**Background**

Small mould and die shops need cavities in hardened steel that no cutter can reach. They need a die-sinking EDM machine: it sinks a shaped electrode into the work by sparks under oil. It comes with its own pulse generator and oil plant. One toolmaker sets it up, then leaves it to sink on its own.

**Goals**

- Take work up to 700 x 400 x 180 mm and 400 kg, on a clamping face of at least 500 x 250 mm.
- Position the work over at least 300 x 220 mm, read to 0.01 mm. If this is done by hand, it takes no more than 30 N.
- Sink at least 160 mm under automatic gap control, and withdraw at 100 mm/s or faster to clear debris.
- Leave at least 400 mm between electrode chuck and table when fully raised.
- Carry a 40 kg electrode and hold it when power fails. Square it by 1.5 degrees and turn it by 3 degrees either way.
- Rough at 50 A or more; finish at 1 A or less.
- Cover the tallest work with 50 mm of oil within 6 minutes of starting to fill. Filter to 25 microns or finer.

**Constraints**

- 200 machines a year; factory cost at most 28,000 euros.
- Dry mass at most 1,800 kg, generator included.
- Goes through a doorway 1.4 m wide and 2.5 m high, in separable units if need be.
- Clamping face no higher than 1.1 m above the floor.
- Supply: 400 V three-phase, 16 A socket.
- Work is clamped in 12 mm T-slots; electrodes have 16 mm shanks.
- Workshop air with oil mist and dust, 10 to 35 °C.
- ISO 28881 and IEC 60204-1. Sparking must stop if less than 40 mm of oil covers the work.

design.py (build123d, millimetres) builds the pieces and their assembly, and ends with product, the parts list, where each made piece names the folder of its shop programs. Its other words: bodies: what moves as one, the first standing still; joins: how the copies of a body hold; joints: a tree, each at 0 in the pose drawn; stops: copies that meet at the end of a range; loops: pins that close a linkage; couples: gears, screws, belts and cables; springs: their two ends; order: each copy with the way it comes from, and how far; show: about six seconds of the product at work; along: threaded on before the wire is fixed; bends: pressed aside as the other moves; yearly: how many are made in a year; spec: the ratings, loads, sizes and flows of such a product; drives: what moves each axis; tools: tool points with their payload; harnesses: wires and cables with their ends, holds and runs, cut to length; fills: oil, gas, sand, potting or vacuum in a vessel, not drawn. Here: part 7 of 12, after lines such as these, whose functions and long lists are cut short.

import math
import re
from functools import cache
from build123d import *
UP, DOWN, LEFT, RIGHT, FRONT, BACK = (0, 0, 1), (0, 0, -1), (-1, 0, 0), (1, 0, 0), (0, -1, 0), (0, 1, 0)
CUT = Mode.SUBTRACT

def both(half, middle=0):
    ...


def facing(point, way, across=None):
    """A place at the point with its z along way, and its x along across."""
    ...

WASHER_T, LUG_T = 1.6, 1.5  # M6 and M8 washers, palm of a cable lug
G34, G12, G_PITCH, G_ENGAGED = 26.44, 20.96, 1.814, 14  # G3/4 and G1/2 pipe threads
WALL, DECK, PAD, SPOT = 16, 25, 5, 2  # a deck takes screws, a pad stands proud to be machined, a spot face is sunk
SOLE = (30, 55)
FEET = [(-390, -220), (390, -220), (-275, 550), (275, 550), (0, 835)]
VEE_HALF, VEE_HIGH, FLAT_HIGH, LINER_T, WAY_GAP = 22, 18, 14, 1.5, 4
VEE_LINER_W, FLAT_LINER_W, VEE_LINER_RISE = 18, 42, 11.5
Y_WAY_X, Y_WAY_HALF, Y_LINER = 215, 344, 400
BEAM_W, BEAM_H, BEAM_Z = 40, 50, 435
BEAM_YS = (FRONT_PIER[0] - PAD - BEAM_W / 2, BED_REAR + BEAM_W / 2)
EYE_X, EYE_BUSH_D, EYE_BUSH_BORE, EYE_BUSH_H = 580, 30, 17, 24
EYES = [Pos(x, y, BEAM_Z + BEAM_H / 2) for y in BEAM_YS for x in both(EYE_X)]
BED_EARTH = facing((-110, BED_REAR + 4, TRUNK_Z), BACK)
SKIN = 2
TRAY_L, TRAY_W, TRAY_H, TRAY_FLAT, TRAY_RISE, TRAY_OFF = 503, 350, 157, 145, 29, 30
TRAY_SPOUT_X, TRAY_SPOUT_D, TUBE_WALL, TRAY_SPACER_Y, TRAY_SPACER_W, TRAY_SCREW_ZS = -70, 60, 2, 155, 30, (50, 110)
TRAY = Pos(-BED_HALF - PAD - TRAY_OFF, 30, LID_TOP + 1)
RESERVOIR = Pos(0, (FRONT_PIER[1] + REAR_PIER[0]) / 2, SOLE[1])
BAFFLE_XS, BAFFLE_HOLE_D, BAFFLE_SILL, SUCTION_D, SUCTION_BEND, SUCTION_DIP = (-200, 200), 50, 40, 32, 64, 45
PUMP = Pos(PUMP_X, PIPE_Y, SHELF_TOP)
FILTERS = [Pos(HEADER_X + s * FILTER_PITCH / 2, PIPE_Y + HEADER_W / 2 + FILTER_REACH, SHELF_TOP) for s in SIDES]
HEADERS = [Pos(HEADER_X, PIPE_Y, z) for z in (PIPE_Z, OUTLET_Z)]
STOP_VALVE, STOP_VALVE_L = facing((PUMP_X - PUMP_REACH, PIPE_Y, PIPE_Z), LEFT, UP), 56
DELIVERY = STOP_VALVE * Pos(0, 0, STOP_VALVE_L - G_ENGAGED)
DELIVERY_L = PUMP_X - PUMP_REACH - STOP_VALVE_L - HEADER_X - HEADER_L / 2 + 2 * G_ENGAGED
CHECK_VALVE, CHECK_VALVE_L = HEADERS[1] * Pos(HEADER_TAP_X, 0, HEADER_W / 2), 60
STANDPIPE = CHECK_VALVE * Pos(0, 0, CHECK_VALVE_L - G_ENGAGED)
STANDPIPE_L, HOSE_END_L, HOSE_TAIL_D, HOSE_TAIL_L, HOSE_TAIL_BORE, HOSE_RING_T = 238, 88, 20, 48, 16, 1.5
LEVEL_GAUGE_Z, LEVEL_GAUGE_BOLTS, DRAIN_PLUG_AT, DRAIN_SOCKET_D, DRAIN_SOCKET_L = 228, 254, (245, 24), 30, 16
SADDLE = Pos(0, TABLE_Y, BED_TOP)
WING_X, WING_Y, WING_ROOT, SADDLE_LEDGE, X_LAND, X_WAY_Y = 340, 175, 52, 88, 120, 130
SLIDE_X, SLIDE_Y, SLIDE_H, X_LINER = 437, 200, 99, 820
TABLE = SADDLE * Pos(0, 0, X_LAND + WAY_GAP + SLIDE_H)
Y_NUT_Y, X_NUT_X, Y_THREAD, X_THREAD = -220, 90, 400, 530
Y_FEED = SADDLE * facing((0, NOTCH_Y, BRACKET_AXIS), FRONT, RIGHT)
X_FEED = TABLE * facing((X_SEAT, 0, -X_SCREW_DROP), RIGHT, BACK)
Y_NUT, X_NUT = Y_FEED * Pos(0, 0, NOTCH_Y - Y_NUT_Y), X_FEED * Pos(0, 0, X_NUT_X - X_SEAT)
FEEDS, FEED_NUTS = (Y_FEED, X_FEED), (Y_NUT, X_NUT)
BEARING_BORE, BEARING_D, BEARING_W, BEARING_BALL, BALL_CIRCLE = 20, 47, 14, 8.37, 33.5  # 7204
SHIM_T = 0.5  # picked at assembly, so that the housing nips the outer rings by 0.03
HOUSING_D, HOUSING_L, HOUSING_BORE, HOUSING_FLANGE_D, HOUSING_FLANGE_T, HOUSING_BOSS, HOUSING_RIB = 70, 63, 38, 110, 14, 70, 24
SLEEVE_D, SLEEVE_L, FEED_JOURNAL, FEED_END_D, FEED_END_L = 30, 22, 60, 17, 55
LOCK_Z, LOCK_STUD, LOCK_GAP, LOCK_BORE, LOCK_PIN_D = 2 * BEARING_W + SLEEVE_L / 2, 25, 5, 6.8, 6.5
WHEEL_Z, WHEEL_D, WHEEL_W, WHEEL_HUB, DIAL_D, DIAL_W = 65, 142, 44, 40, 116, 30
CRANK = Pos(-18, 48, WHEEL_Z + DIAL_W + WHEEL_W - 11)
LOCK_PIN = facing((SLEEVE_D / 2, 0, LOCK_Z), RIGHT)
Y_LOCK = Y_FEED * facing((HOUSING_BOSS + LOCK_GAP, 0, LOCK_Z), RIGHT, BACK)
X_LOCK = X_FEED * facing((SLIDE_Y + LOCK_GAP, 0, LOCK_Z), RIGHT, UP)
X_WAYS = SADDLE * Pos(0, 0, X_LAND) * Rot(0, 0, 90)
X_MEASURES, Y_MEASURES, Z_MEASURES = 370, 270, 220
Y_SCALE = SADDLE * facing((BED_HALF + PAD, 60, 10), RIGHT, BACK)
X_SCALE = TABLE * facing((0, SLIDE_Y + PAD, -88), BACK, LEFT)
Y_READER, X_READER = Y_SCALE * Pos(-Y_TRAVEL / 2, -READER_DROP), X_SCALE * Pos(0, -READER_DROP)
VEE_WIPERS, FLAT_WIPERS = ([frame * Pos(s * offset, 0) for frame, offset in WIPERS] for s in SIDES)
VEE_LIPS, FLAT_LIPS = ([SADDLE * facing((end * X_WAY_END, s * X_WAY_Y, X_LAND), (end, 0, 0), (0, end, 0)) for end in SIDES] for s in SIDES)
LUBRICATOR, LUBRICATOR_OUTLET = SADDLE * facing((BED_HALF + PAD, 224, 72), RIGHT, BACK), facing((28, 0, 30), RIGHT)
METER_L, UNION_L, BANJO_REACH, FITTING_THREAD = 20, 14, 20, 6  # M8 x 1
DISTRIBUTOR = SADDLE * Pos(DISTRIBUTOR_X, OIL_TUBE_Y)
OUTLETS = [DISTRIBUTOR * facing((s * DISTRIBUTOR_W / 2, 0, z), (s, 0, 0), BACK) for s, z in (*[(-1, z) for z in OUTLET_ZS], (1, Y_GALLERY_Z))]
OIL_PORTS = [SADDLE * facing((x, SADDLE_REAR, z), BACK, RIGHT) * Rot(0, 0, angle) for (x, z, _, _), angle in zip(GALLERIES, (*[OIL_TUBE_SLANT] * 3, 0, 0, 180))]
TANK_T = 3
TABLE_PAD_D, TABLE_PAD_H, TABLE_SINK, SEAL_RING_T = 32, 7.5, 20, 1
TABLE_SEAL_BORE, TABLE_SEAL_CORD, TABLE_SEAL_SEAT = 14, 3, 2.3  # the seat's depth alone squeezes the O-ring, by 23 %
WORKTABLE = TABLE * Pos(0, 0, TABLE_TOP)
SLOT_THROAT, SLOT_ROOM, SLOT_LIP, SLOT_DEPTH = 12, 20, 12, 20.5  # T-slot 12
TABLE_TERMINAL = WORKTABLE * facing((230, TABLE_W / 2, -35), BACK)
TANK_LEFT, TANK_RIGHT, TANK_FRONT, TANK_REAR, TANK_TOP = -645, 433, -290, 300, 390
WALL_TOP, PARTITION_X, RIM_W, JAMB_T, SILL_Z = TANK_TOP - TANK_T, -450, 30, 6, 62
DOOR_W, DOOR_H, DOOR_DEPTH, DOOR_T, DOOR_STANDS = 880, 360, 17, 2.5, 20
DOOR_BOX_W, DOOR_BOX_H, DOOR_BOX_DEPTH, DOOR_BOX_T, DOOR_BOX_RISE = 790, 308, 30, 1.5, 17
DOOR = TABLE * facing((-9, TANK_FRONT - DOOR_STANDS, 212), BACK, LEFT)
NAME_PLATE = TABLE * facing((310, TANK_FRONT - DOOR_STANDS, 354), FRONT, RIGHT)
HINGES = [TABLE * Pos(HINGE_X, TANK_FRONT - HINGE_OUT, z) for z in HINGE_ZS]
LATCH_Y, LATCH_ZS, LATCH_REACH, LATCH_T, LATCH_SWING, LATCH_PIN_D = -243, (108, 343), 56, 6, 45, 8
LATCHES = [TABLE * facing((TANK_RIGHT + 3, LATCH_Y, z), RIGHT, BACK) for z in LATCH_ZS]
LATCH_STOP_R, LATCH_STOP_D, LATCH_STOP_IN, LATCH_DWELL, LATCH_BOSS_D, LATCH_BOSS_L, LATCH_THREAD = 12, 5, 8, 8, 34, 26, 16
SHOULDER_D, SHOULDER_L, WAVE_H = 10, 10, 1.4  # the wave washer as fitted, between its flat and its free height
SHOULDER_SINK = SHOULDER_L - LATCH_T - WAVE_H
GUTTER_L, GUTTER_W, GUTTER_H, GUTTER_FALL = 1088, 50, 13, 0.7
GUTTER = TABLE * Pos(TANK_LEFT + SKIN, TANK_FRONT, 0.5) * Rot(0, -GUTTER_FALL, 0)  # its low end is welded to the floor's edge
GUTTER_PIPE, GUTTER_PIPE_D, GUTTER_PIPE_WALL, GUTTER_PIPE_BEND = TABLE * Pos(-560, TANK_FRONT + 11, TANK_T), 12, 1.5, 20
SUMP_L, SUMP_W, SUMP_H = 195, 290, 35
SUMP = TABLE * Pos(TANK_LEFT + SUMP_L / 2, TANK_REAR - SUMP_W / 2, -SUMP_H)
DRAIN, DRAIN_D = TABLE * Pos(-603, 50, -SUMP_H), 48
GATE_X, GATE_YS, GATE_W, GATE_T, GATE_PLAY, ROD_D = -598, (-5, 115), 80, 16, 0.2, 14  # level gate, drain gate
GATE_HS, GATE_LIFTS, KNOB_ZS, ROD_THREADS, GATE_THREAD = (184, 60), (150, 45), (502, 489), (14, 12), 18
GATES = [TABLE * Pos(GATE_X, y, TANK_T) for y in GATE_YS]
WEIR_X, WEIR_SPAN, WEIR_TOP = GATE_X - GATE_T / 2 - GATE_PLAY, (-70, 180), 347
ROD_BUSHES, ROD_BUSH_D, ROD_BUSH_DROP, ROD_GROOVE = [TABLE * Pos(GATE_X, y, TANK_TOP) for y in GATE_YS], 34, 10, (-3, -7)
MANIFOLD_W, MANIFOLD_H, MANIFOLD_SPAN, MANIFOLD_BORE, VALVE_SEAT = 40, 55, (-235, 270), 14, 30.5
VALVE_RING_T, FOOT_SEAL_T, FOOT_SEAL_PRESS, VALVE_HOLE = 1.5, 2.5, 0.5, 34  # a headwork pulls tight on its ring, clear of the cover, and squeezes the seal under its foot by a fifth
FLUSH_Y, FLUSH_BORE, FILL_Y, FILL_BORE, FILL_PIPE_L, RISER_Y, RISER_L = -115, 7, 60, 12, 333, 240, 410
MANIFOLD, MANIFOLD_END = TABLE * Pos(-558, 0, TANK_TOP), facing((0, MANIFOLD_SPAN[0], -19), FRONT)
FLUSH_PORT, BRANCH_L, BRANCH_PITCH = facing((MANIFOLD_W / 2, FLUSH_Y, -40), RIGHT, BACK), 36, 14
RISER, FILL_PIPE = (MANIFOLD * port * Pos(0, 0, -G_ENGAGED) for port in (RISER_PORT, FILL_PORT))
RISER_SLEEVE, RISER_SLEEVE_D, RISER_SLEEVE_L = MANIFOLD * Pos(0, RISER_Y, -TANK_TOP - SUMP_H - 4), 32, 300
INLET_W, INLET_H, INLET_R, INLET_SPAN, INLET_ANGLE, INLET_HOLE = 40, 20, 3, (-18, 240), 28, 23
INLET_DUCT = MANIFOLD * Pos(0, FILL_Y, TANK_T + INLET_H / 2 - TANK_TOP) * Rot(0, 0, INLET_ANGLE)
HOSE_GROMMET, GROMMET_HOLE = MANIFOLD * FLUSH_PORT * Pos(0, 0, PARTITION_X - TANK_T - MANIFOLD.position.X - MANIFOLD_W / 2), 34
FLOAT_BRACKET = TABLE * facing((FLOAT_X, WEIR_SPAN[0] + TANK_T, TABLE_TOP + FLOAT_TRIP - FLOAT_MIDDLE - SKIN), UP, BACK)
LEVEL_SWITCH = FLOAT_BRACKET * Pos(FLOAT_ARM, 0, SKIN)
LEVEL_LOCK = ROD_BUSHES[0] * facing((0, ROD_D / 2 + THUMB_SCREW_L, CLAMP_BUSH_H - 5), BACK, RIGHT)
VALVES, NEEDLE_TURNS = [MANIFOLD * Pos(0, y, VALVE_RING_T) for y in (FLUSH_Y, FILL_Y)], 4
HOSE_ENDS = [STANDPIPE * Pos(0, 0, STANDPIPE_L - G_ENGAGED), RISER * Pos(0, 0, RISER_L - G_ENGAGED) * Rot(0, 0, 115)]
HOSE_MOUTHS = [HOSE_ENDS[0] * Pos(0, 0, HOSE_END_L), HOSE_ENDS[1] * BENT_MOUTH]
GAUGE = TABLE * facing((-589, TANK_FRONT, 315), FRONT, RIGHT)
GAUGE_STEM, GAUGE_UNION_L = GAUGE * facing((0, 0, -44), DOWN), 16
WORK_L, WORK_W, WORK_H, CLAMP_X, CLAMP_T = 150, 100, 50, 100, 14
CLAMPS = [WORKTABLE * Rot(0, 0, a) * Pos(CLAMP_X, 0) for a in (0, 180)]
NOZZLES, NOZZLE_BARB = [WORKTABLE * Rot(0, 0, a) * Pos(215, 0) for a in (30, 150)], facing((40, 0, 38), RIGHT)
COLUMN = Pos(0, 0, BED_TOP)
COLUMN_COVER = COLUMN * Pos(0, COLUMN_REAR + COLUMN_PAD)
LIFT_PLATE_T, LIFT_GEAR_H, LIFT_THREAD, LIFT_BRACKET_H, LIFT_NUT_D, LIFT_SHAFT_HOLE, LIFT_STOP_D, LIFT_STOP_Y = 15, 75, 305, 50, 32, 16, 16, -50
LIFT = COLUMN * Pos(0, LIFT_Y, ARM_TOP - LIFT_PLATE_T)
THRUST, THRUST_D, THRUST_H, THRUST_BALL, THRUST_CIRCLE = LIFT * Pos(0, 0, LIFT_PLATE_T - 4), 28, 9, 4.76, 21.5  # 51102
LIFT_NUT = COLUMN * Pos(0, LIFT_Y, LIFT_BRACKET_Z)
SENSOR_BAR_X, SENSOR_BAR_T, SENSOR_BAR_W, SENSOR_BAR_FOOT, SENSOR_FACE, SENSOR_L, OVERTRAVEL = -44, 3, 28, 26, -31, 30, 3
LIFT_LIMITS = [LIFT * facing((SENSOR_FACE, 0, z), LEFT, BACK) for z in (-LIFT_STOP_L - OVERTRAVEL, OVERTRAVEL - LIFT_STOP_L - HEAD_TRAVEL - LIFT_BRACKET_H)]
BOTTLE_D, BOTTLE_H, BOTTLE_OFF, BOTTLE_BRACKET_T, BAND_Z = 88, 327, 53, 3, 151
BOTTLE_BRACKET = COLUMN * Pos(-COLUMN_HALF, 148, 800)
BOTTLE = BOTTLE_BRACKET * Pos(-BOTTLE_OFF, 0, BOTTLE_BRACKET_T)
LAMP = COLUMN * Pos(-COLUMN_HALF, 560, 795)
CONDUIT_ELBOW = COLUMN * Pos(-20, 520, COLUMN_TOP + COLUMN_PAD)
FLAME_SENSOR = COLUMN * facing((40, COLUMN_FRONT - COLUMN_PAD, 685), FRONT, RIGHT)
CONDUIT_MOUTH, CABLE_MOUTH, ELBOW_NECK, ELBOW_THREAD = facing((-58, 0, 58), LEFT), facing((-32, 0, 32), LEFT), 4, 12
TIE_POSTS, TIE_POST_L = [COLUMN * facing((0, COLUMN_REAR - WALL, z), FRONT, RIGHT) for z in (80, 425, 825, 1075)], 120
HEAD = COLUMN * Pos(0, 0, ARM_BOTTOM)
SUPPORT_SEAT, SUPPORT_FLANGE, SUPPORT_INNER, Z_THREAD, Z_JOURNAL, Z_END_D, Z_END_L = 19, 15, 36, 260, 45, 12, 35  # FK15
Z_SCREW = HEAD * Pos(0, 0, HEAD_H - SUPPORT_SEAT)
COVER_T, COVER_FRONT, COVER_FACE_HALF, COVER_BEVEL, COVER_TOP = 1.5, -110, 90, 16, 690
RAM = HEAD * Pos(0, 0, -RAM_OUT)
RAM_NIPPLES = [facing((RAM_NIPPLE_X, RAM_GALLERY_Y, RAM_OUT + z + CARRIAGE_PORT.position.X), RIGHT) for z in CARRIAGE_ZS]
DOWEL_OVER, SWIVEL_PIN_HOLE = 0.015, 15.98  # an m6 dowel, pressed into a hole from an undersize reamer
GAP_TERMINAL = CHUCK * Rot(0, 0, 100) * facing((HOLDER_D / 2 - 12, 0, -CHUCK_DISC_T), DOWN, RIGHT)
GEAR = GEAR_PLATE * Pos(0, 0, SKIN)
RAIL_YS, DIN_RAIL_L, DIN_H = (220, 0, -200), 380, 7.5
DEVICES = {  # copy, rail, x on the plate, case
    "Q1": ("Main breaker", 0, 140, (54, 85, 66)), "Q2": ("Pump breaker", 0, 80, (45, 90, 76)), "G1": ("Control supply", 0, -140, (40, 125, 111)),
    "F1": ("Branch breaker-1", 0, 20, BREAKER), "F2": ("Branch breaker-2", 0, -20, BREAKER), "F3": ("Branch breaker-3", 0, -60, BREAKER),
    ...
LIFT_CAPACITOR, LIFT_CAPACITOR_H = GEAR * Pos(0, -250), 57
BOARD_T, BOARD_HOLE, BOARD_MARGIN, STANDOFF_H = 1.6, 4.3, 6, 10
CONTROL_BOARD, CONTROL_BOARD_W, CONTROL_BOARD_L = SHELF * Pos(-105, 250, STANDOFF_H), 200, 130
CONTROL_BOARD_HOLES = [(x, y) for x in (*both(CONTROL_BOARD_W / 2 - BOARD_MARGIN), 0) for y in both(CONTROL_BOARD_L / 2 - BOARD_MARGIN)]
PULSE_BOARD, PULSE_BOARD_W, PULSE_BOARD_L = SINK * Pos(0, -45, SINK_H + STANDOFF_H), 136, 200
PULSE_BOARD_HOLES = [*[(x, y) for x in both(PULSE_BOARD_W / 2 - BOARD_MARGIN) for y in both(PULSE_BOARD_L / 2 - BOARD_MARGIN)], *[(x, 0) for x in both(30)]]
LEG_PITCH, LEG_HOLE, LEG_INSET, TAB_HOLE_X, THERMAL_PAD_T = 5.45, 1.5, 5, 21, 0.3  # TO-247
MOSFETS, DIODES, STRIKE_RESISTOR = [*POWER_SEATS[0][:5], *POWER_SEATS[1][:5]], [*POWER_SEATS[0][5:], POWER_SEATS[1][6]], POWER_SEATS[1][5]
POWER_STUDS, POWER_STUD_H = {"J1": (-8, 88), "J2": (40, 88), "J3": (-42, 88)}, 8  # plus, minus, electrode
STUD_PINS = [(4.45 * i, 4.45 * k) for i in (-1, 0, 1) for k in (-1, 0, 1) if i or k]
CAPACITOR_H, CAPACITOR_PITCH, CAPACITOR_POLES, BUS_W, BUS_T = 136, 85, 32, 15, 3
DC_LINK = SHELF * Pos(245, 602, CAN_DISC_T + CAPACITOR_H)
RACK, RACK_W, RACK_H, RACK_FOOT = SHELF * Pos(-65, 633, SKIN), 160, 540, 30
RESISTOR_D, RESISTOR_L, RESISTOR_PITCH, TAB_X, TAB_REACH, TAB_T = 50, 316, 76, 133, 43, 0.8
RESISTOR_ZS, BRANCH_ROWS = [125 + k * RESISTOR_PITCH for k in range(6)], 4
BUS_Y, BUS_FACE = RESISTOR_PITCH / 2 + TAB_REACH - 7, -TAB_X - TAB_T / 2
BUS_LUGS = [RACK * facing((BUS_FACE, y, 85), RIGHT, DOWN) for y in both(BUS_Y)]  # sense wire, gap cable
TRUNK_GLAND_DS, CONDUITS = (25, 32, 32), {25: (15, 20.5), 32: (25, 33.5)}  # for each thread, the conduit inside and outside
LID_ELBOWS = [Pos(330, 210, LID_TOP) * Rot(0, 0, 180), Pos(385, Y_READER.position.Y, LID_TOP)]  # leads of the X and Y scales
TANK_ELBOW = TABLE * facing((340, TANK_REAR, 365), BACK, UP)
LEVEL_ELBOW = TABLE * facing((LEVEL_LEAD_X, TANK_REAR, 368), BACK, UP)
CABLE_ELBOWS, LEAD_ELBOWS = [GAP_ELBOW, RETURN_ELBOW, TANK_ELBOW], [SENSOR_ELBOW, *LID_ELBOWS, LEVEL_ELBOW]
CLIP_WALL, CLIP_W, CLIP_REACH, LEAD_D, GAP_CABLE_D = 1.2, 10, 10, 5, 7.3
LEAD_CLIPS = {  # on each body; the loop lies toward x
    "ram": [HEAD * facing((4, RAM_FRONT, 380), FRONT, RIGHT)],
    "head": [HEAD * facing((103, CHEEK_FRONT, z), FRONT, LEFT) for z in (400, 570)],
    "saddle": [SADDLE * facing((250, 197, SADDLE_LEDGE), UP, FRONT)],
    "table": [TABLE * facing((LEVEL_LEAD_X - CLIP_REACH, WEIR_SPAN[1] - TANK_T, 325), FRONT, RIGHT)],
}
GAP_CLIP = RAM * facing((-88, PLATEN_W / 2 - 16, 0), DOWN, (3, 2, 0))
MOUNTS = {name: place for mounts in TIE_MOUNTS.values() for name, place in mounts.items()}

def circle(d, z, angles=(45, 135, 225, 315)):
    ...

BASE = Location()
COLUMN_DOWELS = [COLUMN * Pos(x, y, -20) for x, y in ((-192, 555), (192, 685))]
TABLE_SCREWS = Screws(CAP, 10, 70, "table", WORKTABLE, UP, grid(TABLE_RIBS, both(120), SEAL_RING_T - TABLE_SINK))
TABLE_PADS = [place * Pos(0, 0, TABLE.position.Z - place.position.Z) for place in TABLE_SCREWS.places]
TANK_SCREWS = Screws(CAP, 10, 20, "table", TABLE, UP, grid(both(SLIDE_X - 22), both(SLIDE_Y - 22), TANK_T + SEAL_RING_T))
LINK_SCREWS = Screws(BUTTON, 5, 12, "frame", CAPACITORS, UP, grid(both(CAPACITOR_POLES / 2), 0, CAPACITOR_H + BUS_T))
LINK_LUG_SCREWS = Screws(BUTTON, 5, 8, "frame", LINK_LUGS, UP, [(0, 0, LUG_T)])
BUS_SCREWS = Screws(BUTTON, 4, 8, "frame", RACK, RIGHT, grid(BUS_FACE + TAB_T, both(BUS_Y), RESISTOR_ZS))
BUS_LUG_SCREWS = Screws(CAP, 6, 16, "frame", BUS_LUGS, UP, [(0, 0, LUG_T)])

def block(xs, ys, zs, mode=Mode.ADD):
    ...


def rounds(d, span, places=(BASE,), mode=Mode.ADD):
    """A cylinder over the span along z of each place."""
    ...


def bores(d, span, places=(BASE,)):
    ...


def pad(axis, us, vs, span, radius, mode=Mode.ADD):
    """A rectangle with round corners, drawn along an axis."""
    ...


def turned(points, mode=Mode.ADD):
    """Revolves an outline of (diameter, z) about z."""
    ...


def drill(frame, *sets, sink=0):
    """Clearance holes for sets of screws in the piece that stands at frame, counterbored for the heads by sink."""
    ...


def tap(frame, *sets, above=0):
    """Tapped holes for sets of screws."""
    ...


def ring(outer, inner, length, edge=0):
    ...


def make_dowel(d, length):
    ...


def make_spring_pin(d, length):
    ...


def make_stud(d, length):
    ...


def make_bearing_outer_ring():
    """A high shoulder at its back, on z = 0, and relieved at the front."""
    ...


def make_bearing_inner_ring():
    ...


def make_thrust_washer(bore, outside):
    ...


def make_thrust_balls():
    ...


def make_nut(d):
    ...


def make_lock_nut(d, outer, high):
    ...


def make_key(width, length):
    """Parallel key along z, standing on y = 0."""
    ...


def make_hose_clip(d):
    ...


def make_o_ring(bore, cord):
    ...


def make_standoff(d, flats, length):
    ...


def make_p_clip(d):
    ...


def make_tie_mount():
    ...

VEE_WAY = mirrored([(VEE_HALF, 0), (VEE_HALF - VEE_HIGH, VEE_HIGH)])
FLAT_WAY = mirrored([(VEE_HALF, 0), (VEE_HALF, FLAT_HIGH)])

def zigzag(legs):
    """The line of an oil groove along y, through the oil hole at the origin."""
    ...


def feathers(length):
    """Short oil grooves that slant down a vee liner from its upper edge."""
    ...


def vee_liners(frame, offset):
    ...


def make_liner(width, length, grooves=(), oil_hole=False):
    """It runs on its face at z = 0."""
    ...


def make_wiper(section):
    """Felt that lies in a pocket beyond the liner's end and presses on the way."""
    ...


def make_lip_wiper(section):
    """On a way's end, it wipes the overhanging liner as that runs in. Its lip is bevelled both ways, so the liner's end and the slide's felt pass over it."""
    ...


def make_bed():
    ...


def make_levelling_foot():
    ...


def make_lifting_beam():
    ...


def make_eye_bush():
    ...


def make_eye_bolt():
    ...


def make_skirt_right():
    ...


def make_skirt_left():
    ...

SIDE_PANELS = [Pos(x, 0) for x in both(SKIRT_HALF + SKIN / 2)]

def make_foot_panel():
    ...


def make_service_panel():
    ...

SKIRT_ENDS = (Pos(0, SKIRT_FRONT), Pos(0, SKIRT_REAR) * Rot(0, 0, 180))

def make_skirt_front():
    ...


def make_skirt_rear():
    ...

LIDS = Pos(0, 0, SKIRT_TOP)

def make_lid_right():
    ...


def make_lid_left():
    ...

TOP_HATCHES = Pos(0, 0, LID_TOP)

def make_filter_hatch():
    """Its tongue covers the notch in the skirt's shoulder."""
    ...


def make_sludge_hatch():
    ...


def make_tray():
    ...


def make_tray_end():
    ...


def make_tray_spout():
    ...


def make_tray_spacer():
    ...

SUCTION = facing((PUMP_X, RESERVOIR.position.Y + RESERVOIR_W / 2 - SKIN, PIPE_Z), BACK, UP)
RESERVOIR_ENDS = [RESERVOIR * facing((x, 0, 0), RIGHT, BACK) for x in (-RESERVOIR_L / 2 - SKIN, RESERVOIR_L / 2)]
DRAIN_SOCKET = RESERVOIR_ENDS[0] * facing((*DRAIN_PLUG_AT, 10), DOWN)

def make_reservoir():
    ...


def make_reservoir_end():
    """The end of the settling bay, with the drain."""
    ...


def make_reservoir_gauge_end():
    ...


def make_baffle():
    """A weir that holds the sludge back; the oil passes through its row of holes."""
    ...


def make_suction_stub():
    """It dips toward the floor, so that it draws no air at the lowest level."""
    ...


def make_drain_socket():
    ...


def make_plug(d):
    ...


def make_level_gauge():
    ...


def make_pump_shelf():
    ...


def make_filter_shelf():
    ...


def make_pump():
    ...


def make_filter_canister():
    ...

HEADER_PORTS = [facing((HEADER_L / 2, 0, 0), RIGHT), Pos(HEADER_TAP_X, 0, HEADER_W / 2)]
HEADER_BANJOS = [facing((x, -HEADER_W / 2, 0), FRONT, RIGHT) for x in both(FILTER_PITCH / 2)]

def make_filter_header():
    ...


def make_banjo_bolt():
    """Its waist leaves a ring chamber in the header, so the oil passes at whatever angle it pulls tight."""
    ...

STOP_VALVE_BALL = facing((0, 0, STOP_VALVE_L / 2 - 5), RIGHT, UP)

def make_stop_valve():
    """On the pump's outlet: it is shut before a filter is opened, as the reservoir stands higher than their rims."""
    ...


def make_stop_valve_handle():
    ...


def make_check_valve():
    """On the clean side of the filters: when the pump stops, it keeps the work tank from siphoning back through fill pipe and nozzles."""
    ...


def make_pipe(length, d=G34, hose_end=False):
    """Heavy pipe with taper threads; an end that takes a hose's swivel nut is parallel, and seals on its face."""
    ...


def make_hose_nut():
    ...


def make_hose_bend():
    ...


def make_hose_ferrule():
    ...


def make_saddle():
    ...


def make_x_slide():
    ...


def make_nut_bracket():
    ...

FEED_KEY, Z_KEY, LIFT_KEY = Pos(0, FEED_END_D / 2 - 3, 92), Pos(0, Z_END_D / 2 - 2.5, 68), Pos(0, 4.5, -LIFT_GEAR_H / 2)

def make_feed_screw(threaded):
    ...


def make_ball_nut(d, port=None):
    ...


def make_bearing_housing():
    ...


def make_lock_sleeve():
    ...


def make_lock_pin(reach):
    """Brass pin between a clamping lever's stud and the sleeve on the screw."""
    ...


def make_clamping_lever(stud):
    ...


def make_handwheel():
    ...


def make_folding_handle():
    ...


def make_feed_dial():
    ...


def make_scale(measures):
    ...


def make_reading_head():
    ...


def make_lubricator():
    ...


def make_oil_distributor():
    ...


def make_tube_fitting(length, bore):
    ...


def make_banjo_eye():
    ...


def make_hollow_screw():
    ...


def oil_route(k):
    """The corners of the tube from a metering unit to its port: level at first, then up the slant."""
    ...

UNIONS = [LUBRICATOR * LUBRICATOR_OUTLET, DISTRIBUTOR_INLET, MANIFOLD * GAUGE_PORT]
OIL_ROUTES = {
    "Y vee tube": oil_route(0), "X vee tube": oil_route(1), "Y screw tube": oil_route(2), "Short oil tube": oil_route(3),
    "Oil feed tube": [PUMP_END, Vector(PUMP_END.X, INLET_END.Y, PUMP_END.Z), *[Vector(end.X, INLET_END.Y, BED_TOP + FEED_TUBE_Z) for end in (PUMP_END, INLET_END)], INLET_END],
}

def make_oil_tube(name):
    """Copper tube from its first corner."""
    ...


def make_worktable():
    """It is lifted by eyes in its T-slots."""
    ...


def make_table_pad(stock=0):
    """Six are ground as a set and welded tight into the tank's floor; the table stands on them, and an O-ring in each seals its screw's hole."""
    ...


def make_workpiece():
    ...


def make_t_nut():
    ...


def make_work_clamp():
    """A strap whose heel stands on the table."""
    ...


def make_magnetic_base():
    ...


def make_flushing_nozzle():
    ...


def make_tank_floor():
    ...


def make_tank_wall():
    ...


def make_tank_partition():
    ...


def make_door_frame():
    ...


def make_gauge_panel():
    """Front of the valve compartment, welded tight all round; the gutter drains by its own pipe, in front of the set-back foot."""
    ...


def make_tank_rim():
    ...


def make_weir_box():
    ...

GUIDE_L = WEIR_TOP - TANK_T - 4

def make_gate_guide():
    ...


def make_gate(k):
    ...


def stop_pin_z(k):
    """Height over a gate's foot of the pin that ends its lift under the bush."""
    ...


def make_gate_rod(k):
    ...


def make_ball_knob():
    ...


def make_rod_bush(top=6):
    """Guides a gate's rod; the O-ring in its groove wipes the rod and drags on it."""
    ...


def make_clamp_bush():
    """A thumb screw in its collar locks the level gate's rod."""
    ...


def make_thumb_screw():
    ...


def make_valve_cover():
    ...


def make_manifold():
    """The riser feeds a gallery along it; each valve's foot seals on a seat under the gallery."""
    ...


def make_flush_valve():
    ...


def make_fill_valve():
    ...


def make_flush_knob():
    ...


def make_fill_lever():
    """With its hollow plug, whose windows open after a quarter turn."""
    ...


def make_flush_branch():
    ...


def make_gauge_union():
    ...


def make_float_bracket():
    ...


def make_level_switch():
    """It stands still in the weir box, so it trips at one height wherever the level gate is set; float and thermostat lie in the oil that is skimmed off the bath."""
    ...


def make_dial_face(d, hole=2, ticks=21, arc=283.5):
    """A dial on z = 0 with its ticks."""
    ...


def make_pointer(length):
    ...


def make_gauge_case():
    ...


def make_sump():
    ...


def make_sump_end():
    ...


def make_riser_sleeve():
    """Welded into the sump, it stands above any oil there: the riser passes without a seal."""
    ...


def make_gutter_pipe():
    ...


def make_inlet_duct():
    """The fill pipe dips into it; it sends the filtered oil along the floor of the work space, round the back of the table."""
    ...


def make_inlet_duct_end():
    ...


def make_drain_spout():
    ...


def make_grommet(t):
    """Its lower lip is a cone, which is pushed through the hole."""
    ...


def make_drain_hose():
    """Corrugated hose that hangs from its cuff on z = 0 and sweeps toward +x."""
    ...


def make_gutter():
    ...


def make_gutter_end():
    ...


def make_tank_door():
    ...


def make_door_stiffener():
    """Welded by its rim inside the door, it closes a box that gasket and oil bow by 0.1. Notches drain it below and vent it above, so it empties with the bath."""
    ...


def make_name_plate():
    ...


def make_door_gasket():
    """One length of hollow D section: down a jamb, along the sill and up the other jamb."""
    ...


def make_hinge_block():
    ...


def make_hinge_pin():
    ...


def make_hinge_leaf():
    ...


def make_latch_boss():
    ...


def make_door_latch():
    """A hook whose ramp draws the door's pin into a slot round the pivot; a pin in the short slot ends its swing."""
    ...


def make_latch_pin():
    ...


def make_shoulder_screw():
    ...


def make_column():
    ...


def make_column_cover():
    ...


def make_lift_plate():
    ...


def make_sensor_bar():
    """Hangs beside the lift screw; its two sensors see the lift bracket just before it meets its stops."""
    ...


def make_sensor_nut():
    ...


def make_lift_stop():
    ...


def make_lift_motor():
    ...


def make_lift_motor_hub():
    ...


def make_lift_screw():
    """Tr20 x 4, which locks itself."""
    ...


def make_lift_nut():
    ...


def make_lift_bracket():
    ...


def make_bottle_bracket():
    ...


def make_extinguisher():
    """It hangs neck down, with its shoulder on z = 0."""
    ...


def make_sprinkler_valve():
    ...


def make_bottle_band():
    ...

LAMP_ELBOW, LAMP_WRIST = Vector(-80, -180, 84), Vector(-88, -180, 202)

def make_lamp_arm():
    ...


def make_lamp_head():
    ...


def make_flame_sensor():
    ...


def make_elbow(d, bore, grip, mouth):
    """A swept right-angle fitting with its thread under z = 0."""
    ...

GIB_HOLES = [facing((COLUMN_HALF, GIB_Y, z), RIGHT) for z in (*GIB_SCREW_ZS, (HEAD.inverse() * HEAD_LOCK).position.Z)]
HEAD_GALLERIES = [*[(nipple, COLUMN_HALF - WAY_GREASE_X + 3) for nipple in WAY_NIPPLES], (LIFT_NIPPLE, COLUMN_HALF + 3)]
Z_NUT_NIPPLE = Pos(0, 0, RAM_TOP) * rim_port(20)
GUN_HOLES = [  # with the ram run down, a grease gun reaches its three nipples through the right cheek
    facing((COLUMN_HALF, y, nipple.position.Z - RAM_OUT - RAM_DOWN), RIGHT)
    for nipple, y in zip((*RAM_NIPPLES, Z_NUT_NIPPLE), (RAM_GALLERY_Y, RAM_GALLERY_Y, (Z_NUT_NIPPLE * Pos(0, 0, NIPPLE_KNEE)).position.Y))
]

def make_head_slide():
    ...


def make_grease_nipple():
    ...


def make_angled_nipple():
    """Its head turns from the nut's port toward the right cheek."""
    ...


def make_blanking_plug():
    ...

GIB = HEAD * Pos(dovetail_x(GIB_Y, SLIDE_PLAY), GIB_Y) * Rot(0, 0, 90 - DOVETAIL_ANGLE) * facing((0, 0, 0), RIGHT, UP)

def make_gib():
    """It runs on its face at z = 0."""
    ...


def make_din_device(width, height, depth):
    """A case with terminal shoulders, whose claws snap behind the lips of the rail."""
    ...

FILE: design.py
def make_bus_bar():
    """Joins one end of all twelve resistors."""
    foot, top = BUS_LUGS[0].position.Z - RACK.position.Z - 10, RESISTOR_ZS[-1] + RESISTOR_D
    with BuildPart() as bus:
        pad("X", both(BUS_Y + BUS_W / 2), (0, top), (-BUS_T, 0), BUS_W + 5)
        pad("X", both(BUS_Y - BUS_W / 2), (0, top - BUS_W), (-BUS_T, 0), 5, CUT)
        block((-BUS_T, 0), both(RACK_W), (0, foot), CUT)
        tap(RACK * Pos(BUS_FACE, 0), BUS_SCREWS)
        drill(RACK * Pos(BUS_FACE, 0), BUS_LUG_SCREWS)
    return bus.part


LINK_BARS = [DC_LINK * Pos(x, 0) for x in both(CAPACITOR_POLES / 2)]


def make_link_bar():
    with BuildPart() as link:
        block(both(BUS_W / 2), (-CAPACITOR_PITCH / 2 - 30, CAPACITOR_PITCH / 2 + 8), (0, BUS_T))
        drill(LINK_BARS[0], LINK_SCREWS)
        tap(LINK_BARS[0], LINK_LUG_SCREWS)
    return link.part


def legs(count):
    return [Pos(0, y) for y in (-LEG_PITCH, LEG_PITCH, 0)[:count]]


def make_to247(count):
    """It lies on the heat sink, with its legs bent up through the board, whose underside is z = 0."""
    seat = THERMAL_PAD_T - STANDOFF_H
    with BuildPart() as case:
        block((6, 27), both(8), (seat, seat + 5))
        with Locations(*legs(count)):
            block((-0.3, 6), both(0.6), both(0.3, seat + 2.7))
            block(both(0.3), both(0.6), (seat + 2.7, BOARD_T + 1.5))
        bores(3.6, (seat, 0), [(TAB_HOLE_X, 0)])
    return case.part


def make_thermal_pad():
    with BuildPart() as sheet:
        block((4, 29), both(10), (0, THERMAL_PAD_T))
        bores(3.2, (0, THERMAL_PAD_T), [(TAB_HOLE_X, 0)])
    return sheet.part


def make_power_terminal():
    with BuildPart() as terminal:
        block(both(5), both(5), (0, POWER_STUD_H))
        rounds(1, (-3.5, 0), STUD_PINS)
        bores(5, (0, POWER_STUD_H))
    return terminal.part


def make_pulse_board():
    with BuildPart() as board:
        block(both(PULSE_BOARD_W / 2), both(PULSE_BOARD_L / 2), (0, BOARD_T))
        bores(BOARD_HOLE, (0, BOARD_T), PULSE_BOARD_HOLES)
        bores(5.3, (0, BOARD_T), POWER_STUDS.values())  # under the M5 terminals
        bores(1.85, (0, BOARD_T), [Pos(stud) * Pos(pin) for stud in POWER_STUDS.values() for pin in STUD_PINS])
        bores(LEG_HOLE, (0, BOARD_T), [seat * leg for seats, count in ((MOSFETS, 3), ([*DIODES, STRIKE_RESISTOR], 2)) for seat in seats for leg in legs(count)])
    return board.part


def make_control_board():
    with BuildPart() as board:
        block(both(CONTROL_BOARD_W / 2), both(CONTROL_BOARD_L / 2), (0, BOARD_T))
        bores(BOARD_HOLE, (0, BOARD_T), CONTROL_BOARD_HOLES)
    return board.part


def make_mains_plug():
    with BuildPart() as plug:
        turned([(0, 0), (30, 0), (36, 22), (56, 40), (58, 92), (64, 92), (64, 100), (56, 100), (56, 137), (50, 137), (50, 102), (0, 102)])
        rounds(5, (102, 135), circle(26.5, 0, range(0, 360, 72)))
    return plug.part


# ---------------------------------------------------------------- assembly
def each(frames, piece, *offsets):
    """Copies of a piece at each offset in each frame."""
    return [frame * offset * piece for frame in (frames if isinstance(frames, (list, tuple)) else [frames]) for offset in offsets or [BASE]]


def oil_tube(name):
    return Pos(OIL_ROUTES[name][0]) * make_oil_tube(name)


def at_z(*heights):
    return [Pos(0, 0, z) for z in heights]


def devices(*tags):
    return [GEAR * Pos(x, RAIL_YS[rail]) * make_din_device(*case) for _, rail, x, case in map(DEVICES.get, tags)]


BACK_TO_BACK = [facing((0, 0, BEARING_W), way) for way in (DOWN, UP)]
BEHIND_SKIN = facing((0, 0, -SKIN), DOWN)

if __name__ == "__main__":
    assembly = Compound(children=[
        make_bed(),  # Bed-1
        *each(BASE, make_levelling_foot(), *map(Pos, FEET)),  # Levelling foot
        *each(BASE, make_nut(16), *[Pos(x, y, SOLE[1] - SPOT) for x, y in FEET]),  # Nut M16
        *each(BASE, make_lifting_beam(), *[Pos(0, y, BEAM_Z) for y in BEAM_YS]),  # Lifting beam
        *each(EYES, make_eye_bush()),  # Eye bush
        *each(EYES, make_eye_bolt(), *at_z(EYE_BUSH_H)),  # Eye bolt
        make_skirt_left(),  # Skirt left-1
        make_skirt_right(),  # Skirt right-1
        SKIRT_ENDS[0] * make_skirt_front(),  # Skirt front-1
        SKIRT_ENDS[1] * make_skirt_rear(),  # Skirt rear-1
        LIDS * make_lid_left(),  # Lid left-1
        LIDS * make_lid_right(),  # Lid right-1
        *each(SIDE_PANELS, make_foot_panel()),  # Foot panel
        *each(SIDE_PANELS, make_service_panel()),  # Service panel
        TOP_HATCHES * make_filter_hatch(),  # Filter hatch-1
        TOP_HATCHES * make_sludge_hatch(),  # Sludge hatch-1
        TRAY * make_tray(),  # Tray-1
        *each(TRAY, make_tray_end(), *[Pos(0, y) for y in both((TRAY_W - SKIN) / 2)]),  # Tray end
        TRAY * facing((TRAY_SPOUT_X, 0, SKIN), DOWN) * make_tray_spout(),  # Tray spout-1
        *each(TRAY, make_tray_spacer(), *[Pos(0, y) for y in both(TRAY_SPACER_Y)]),  # Tray spacer

        RESERVOIR * make_reservoir(),  # Reservoir-1
        RESERVOIR_ENDS[0] * make_reservoir_end(),  # Reservoir end-1
        RESERVOIR_ENDS[1] * make_reservoir_gauge_end(),  # Reservoir gauge end-1
        *each(RESERVOIR, make_baffle(), *[Pos(x, 0, SKIN) for x in BAFFLE_XS]),  # Baffle
        SUCTION * make_suction_stub(),  # Suction stub-1
        DRAIN_SOCKET * make_drain_socket(),  # Drain socket-1
        *each([DRAIN_SOCKET * Pos(0, 0, DRAIN_SOCKET_L), MANIFOLD * MANIFOLD_END], make_plug(G12)),  # Small plug
        RESERVOIR_ENDS[1] * Pos(0, LEVEL_GAUGE_Z, SKIN) * make_level_gauge(),  # Level gauge-1
        *each([*[RESERVOIR_ENDS[1] * facing((0, y, 0), DOWN) for y in both(LEVEL_GAUGE_BOLTS / 2, LEVEL_GAUGE_Z)], *[clamp * Pos(0, 0, WORK_H + CLAMP_T) for clamp in CLAMPS], LEVEL_SWITCH * BEHIND_SKIN], make_nut(10)),  # Nut M10
        SUCTION * Pos(0, 0, 7) * ring(SUCTION_D + 8, SUCTION_D, 62),  # Suction hose-1
        *each(SUCTION, make_hose_clip(SUCTION_D + 8), *at_z(12, 52)),  # Suction hose clip
        make_pump_shelf(),  # Pump shelf-1
        make_filter_shelf(),  # Filter shelf-1
        PUMP * make_pump(),  # Pump-1
        STOP_VALVE * make_stop_valve(),  # Stop valve-1
        STOP_VALVE * STOP_VALVE_BALL * make_stop_valve_handle(),  # Stop valve handle-1
        DELIVERY * make_pipe(DELIVERY_L),  # Delivery pipe-1
        *each(FILTERS, make_filter_canister()),  # Filter canister
        *each(HEADERS, make_filter_header()),  # Filter header
        *each(HEADERS, make_banjo_bolt(), *HEADER_BANJOS),  # Banjo bolt
        *each([HEADERS[0] * HEADER_PORTS[1], HEADERS[1] * HEADER_PORTS[0]], make_plug(G34)),  # Header plug
        CHECK_VALVE * make_check_valve(),  # Check valve-1
        STANDPIPE * make_pipe(STANDPIPE_L, hose_end=True),  # Standpipe-1
        *each(HOSE_ENDS, ring(24, 18, HOSE_RING_T), *at_z(G_ENGAGED)),  # Hose sealing ring
        HOSE_ENDS[0] * make_hose_nut(),  # Hose nut-1
        HOSE_MOUTHS[0] * make_hose_ferrule(),  # Hose ferrule-1
        HOSE_ENDS[1] * make_hose_bend(),  # Hose bend-1
        HOSE_MOUTHS[1] * make_hose_ferrule(),  # Hose bend ferrule-1

        SADDLE * make_saddle(),  # Saddle-1
        *each(vee_liners(SADDLE, Y_WAY_X), make_liner(VEE_LINER_W, Y_LINER, feathers(Y_LINER))),  # Y vee liner
        SADDLE * Pos(Y_WAY_X, 0, FLAT_HIGH) * make_liner(FLAT_LINER_W, Y_LINER, [zigzag(5)], oil_hole=True),  # Y flat liner-1
        TABLE * make_x_slide(),  # X slide-1
        *each(vee_liners(X_WAYS, X_WAY_Y), make_liner(VEE_LINER_W, X_LINER, feathers(X_LINER))),  # X vee liner
        X_WAYS * Pos(X_WAY_Y, 0, FLAT_HIGH) * make_liner(FLAT_LINER_W, X_LINER),  # X flat liner-1
        *each(FEED_NUTS, make_nut_bracket()),  # Nut bracket
        Y_FEED * make_feed_screw(Y_THREAD),  # Y screw-1
        Y_NUT * make_ball_nut(25),  # Y ball nut-1
        X_FEED * make_feed_screw(X_THREAD),  # X screw-1
        X_NUT * make_ball_nut(25, "face"),  # X ball nut-1
        *each(FEEDS, make_bearing_outer_ring(), *BACK_TO_BACK),  # Feed bearing outer ring
        *each(FEEDS, make_bearing_inner_ring(), *BACK_TO_BACK),  # Feed bearing inner ring
        *each(FEEDS, make_lock_sleeve(), *at_z(2 * BEARING_W)),  # Lock sleeve
        *each(FEEDS, make_lock_nut(BEARING_BORE, 32, 10), *at_z(2 * BEARING_W + SLEEVE_L)),  # Lock nut M20
        *each(FEEDS, make_bearing_housing()),  # Bearing housing
        *each(FEEDS, ring(BEARING_D - 0.1, 37, SHIM_T), *at_z(2 * BEARING_W)),  # Bearing shim
        *each([Y_FEED * FEED_KEY, X_FEED * FEED_KEY, LIFT * LIFT_KEY], make_key(5, 32)),  # Key 5x32
        *each(FEEDS, make_feed_dial(), *at_z(WHEEL_Z)),  # Feed dial
        *each(FEEDS, make_handwheel(), *at_z(WHEEL_Z)),  # Handwheel
        *each(FEEDS, make_folding_handle(), CRANK * Rot(90, 0, 0)),  # Folding handle
        Y_FEED * LOCK_PIN * make_lock_pin(HOUSING_BOSS),  # Y lock pin-1
        X_FEED * LOCK_PIN * make_lock_pin(SLIDE_Y),  # X lock pin-1
        *each([Y_LOCK, X_LOCK], make_clamping_lever(LOCK_STUD)),  # Feed lock lever
        Y_SCALE * make_scale(Y_MEASURES),  # Y scale-1
        Y_READER * make_reading_head(),  # Y reading head-1
        X_SCALE * make_scale(X_MEASURES),  # X scale-1
        X_READER * make_reading_head(),  # X reading head-1
        LUBRICATOR * make_lubricator(),  # Lubricator-1
        DISTRIBUTOR * make_oil_distributor(),  # Oil distributor-1
        *each(OUTLETS, make_tube_fitting(METER_L, 1)),  # Metering unit
        *each(UNIONS, make_tube_fitting(UNION_L, 3)),  # Tube union
        *each(OIL_PORTS, make_banjo_eye()),  # Banjo eye
        *each(OIL_PORTS, make_hollow_screw()),  # Hollow screw
        oil_tube("Oil feed tube"),  # Oil feed tube-1
        oil_tube("Y vee tube"),  # Y vee tube-1
        oil_tube("X vee tube"),  # X vee tube-1
        oil_tube("Y screw tube"),  # Y screw tube-1
        *each([Pos(max(oil_route(k), key=lambda end: end.X)) for k in (3, 4, 5)], make_oil_tube("Short oil tube")),  # Short oil tube
        *each(VEE_WIPERS, make_wiper(VEE_WAY)),  # Vee wiper
        *each(FLAT_WIPERS, make_wiper(FLAT_WAY)),  # Flat wiper
        *each(VEE_LIPS, make_lip_wiper(VEE_WAY)),  # Vee lip wiper
        *each(FLAT_LIPS, make_lip_wiper(FLAT_WAY)),  # Flat lip wiper

        TABLE * make_tank_floor(),  # Tank floor-1
        TABLE * make_tank_wall(),  # Tank wall-1
        TABLE * Pos(PARTITION_X, 0) * make_tank_partition(),  # Tank partition-1
        TABLE * Pos(0, TANK_FRONT) * make_door_frame(),  # Door frame-1
        TABLE * make_gauge_panel(),  # Gauge panel-1
        TABLE * Pos(0, 0, WALL_TOP) * make_tank_rim(),  # Tank rim-1
        TABLE * make_weir_box(),  # Weir box-1
        *each(GATES, make_gate_guide(), *[Pos(0, 0, WEIR_TOP - TANK_T - GUIDE_L / 2) * Rot(a, 0, 0) for a in (0, 180)]),  # Gate guide
        SUMP * make_sump(),  # Sump-1
        *each(SUMP, make_sump_end(), *[Pos(0, y) for y in both((SUMP_W - SKIN) / 2)]),  # Sump end
        GUTTER_PIPE * make_gutter_pipe(),  # Gutter pipe-1
        INLET_DUCT * make_inlet_duct(),  # Inlet duct-1

        INLET_DUCT * Pos(INLET_SPAN[0], 0) * make_inlet_duct_end(),  # Inlet duct end-1
        DRAIN * facing((0, 0, SKIN), DOWN) * make_drain_spout(),  # Drain spout-1
        DRAIN * Rot(0, 0, -20) * make_drain_hose(),  # Drain hose-1
        DRAIN * Pos(0, 0, -20) * make_hose_clip(DRAIN_D + 4),  # Drain hose clip-1
        GUTTER * make_gutter(),  # Gutter-1
        *each(GUTTER, make_gutter_end(), Pos(-SKIN, 0), Pos(GUTTER_L, 0)),  # Gutter end
        *each(HINGES, make_hinge_block()),  # Hinge block
        *each(HINGES, make_hinge_pin()),  # Hinge pin
        *each(HINGES, make_hinge_leaf()),  # Hinge leaf
        DOOR * make_tank_door(),  # Tank door-1
        DOOR * facing((0, DOOR_BOX_RISE, DOOR_T + DOOR_BOX_DEPTH), DOWN, RIGHT) * make_door_stiffener(),  # Door stiffener-1
        NAME_PLATE * make_name_plate(),  # Name plate-1
        DOOR * Pos(0, 0, DOOR_T) * make_door_gasket(),  # Door gasket-1
        *each(LATCHES, make_latch_pin(), Pos(-LATCH_REACH, 0, -7.5)),  # Latch pin
        *each(LATCHES, make_latch_boss()),  # Latch boss
        *each(LATCHES, make_spring_pin(LATCH_STOP_D, 14), Pos(LATCH_STOP_R, 0, -LATCH_STOP_IN)),  # Latch stop pin
        *each(LATCHES, make_door_latch()),  # Door latch
        *each(LATCHES, ring(20, 10.5, WAVE_H), *at_z(LATCH_T)),  # Wave washer
        *each(LATCHES, make_shoulder_screw(), *at_z(-SHOULDER_SINK)),  # Shoulder screw
        GATES[0] * make_gate(0),  # Level gate-1
        GATES[1] * make_gate(1),  # Drain gate-1
        GATES[0] * Pos(0, 0, GATE_HS[0]) * make_gate_rod(0),  # Level gate rod-1
        GATES[1] * Pos(0, 0, GATE_HS[1]) * make_gate_rod(1),  # Drain gate rod-1
        *each([gate * facing((0, -12, stop_pin_z(k)), BACK) for k, gate in enumerate(GATES)], make_spring_pin(4, 24)),  # Gate stop pin
        *each(TABLE, make_ball_knob(), *[Pos(GATE_X, y, z) for y, z in zip(GATE_YS, KNOB_ZS)]),  # Ball knob
        ROD_BUSHES[0] * make_clamp_bush(),  # Clamp bush-1
        LEVEL_LOCK * make_thumb_screw(),  # Thumb screw-1
        ROD_BUSHES[1] * make_rod_bush(),  # Rod bush-1
        *each(ROD_BUSHES, make_o_ring(13, 3), *at_z(sum(ROD_GROOVE) / 2)),  # Rod O-ring
        *each(ROD_BUSHES, make_lock_nut(24, 34, 6), *at_z(-6)),  # Bush nut
        LEVEL_SWITCH * make_level_switch(),  # Level switch-1
        FLOAT_BRACKET * make_float_bracket(),  # Float bracket-1
        TABLE * Pos(0, 0, TANK_TOP) * make_valve_cover(),  # Valve cover-1
        MANIFOLD * make_manifold(),  # Manifold-1
        *each(VALVES, ring(26, 21, VALVE_RING_T), *at_z(-VALVE_RING_T)),  # Valve sealing ring
        *each(VALVES, ring(18, FILL_BORE, FOOT_SEAL_T), *at_z(-VALVE_RING_T - VALVE_SEAT)),  # Valve foot seal
        VALVES[0] * make_flush_valve(),  # Flush valve-1
        VALVES[0] * make_flush_knob(),  # Flush knob-1
        VALVES[1] * make_fill_valve(),  # Fill valve-1
        VALVES[1] * make_fill_lever(),  # Fill lever-1
        RISER * make_pipe(RISER_L, hose_end=True),  # Riser-1
        RISER_SLEEVE * make_riser_sleeve(),  # Riser sleeve-1
        FILL_PIPE * make_pipe(FILL_PIPE_L, G12),  # Fill pipe-1
        MANIFOLD * FLUSH_PORT * make_flush_branch(),  # Flush branch-1
        HOSE_GROMMET * make_grommet(TANK_T),  # Hose grommet-1
        GAUGE_STEM * make_gauge_union(),  # Gauge union-1
        GAUGE * make_gauge_case(),  # Gauge case-1
        GAUGE * Pos(0, 0, 2) * make_dial_face(60),  # Gauge dial-1
        GAUGE * Pos(0, 0, 3) * Rot(0, 0, 135) * make_pointer(24),  # Gauge pointer-1
        GAUGE * Pos(0, 0, 6) * ring(60, 0, 2),  # Gauge glass-1
        *each(TABLE_PADS, make_o_ring(TABLE_SEAL_BORE, TABLE_SEAL_CORD), *at_z(TABLE_PAD_H - TABLE_SEAL_SEAT / 2)),  # Table seal
        WORKTABLE * make_worktable(),  # Worktable-1
        *each(TABLE_PADS, make_table_pad()),  # Table pad
        *each(TABLE_SCREWS.places + TANK_SCREWS.places, ring(16, 10.2, SEAL_RING_T), *at_z(-SEAL_RING_T)),  # Sealing ring
        *each([TABLE_TERMINAL, BED_EARTH, GAP_TERMINAL], ring(16, 8.4, WASHER_T), *at_z(LUG_T)),  # Washer M8
        WORKTABLE * make_workpiece(),  # Workpiece-1
        *each(CLAMPS, make_t_nut(), *at_z(-SLOT_LIP)),  # T-nut
        *each(CLAMPS, make_stud(10, 100), *at_z(81)),  # Clamp stud
        *each(CLAMPS, make_work_clamp()),  # Work clamp
        *each(NOZZLES, make_magnetic_base()),  # Magnetic base
        *each(NOZZLES, make_flushing_nozzle()),  # Flushing nozzle

        COLUMN * make_column(),  # Column-1
        *each(COLUMN_DOWELS, make_dowel(10 + DOWEL_OVER, 40)),  # Column dowel
        COLUMN_COVER * make_column_cover(),  # Column cover-1
        LIFT * make_lift_plate(),  # Lift plate-1
        LIFT * make_sensor_bar(),  # Sensor bar-1
        *each(LIFT_LIMITS, ring(8, 0, SENSOR_L)),  # Lift limit sensor
        *each(LIFT_LIMITS, make_sensor_nut(), *at_z(SENSOR_FACE - SENSOR_BAR_X - 4, SENSOR_FACE - SENSOR_BAR_X + SENSOR_BAR_T)),  # Thin nut M8
        *each(TIE_POSTS, make_standoff(6, 10, TIE_POST_L)),  # Tie post
        LIFT * Pos(0, LIFT_STOP_Y) * make_lift_stop(),  # Lift stop-1
        LIFT * make_lift_motor(),  # Lift motor-1
        LIFT * make_lift_motor_hub(),  # Lift motor hub-1
        LIFT * make_lift_screw(),  # Lift screw-1
        THRUST * make_thrust_washer(16, THRUST_D),  # Thrust bearing housing washer-1
        THRUST * Pos(0, 0, THRUST_H / 2) * make_thrust_balls(),  # Thrust bearing balls-1
        THRUST * facing((0, 0, THRUST_H), DOWN) * make_thrust_washer(15, THRUST_D - 0.2),  # Thrust bearing shaft washer-1
        *each([THRUST * Pos(0, 0, THRUST_H), Z_SCREW * Pos(0, 0, SUPPORT_INNER)], make_lock_nut(15, 25, 8)),  # Lock nut M15
        LIFT_NUT * make_lift_nut(),  # Lift nut-1
        LIFT_NUT * make_lift_bracket(),  # Lift bracket-1
        BOTTLE_BRACKET * make_bottle_bracket(),  # Bottle bracket-1
        BOTTLE * Pos(0, 0, BAND_Z - 9) * make_bottle_band(),  # Bottle band-1
        BOTTLE * make_extinguisher(),  # Extinguisher-1
        BOTTLE * make_sprinkler_valve(),  # Sprinkler valve-1
        LAMP * make_lamp_arm(),  # Lamp arm-1
        LAMP * Pos(LAMP_WRIST) * Pos(57, 0) * Rot(150, 0, 0) * make_lamp_head(),  # Lamp head-1
        CONDUIT_ELBOW * make_elbow(25, 19, CONDUITS[25][1], CONDUIT_MOUTH),  # Conduit elbow-1
        *each(CABLE_ELBOWS, make_elbow(16, 10, GAP_CABLE_D, CABLE_MOUTH)),  # Cable elbow
        *each(LEAD_ELBOWS, make_elbow(16, 10, LEAD_D, CABLE_MOUTH)),  # Lead elbow
        *each([TANK_ELBOW * facing((0, 0, -TANK_T), DOWN), *[elbow * BEHIND_SKIN for elbow in LID_ELBOWS], LEVEL_ELBOW * facing((0, 0, -TANK_T), DOWN)], make_lock_nut(16, 24, 4)),  # Elbow nut
        *each([clip for clips in LEAD_CLIPS.values() for clip in clips], make_p_clip(LEAD_D)),  # Lead clip
        GAP_CLIP * make_p_clip(GAP_CABLE_D),  # Gap cable clip-1
        *each(list(MOUNTS.values()), make_tie_mount()),  # Tie mount
        FLAME_SENSOR * make_flame_sensor(),  # Flame sensor-1

        HEAD * make_head_slide(),  # Head slide-1
        GIB * make_gib(),  # Gib-1
        *each([*[HEAD * nipple for nipple, _ in HEAD_GALLERIES], *[RAM * nipple for nipple in RAM_NIPPLES]], make_grease_nipple()),  # Grease nipple
        RAM * Z_NUT_NIPPLE * make_angled_nipple(),  # Angled nipple-1
        *each(HEAD, make_blanking_plug(), *[hole * Pos(0, 0, COVER_T) for hole in GUN_HOLES]),  # Blanking plug
        *each([*[HEAD * hole for hole in GIB_HOLES[:-1]], LIFT_CAPACITOR * BEHIND_SKIN], make_nut(8)),  # Nut M8
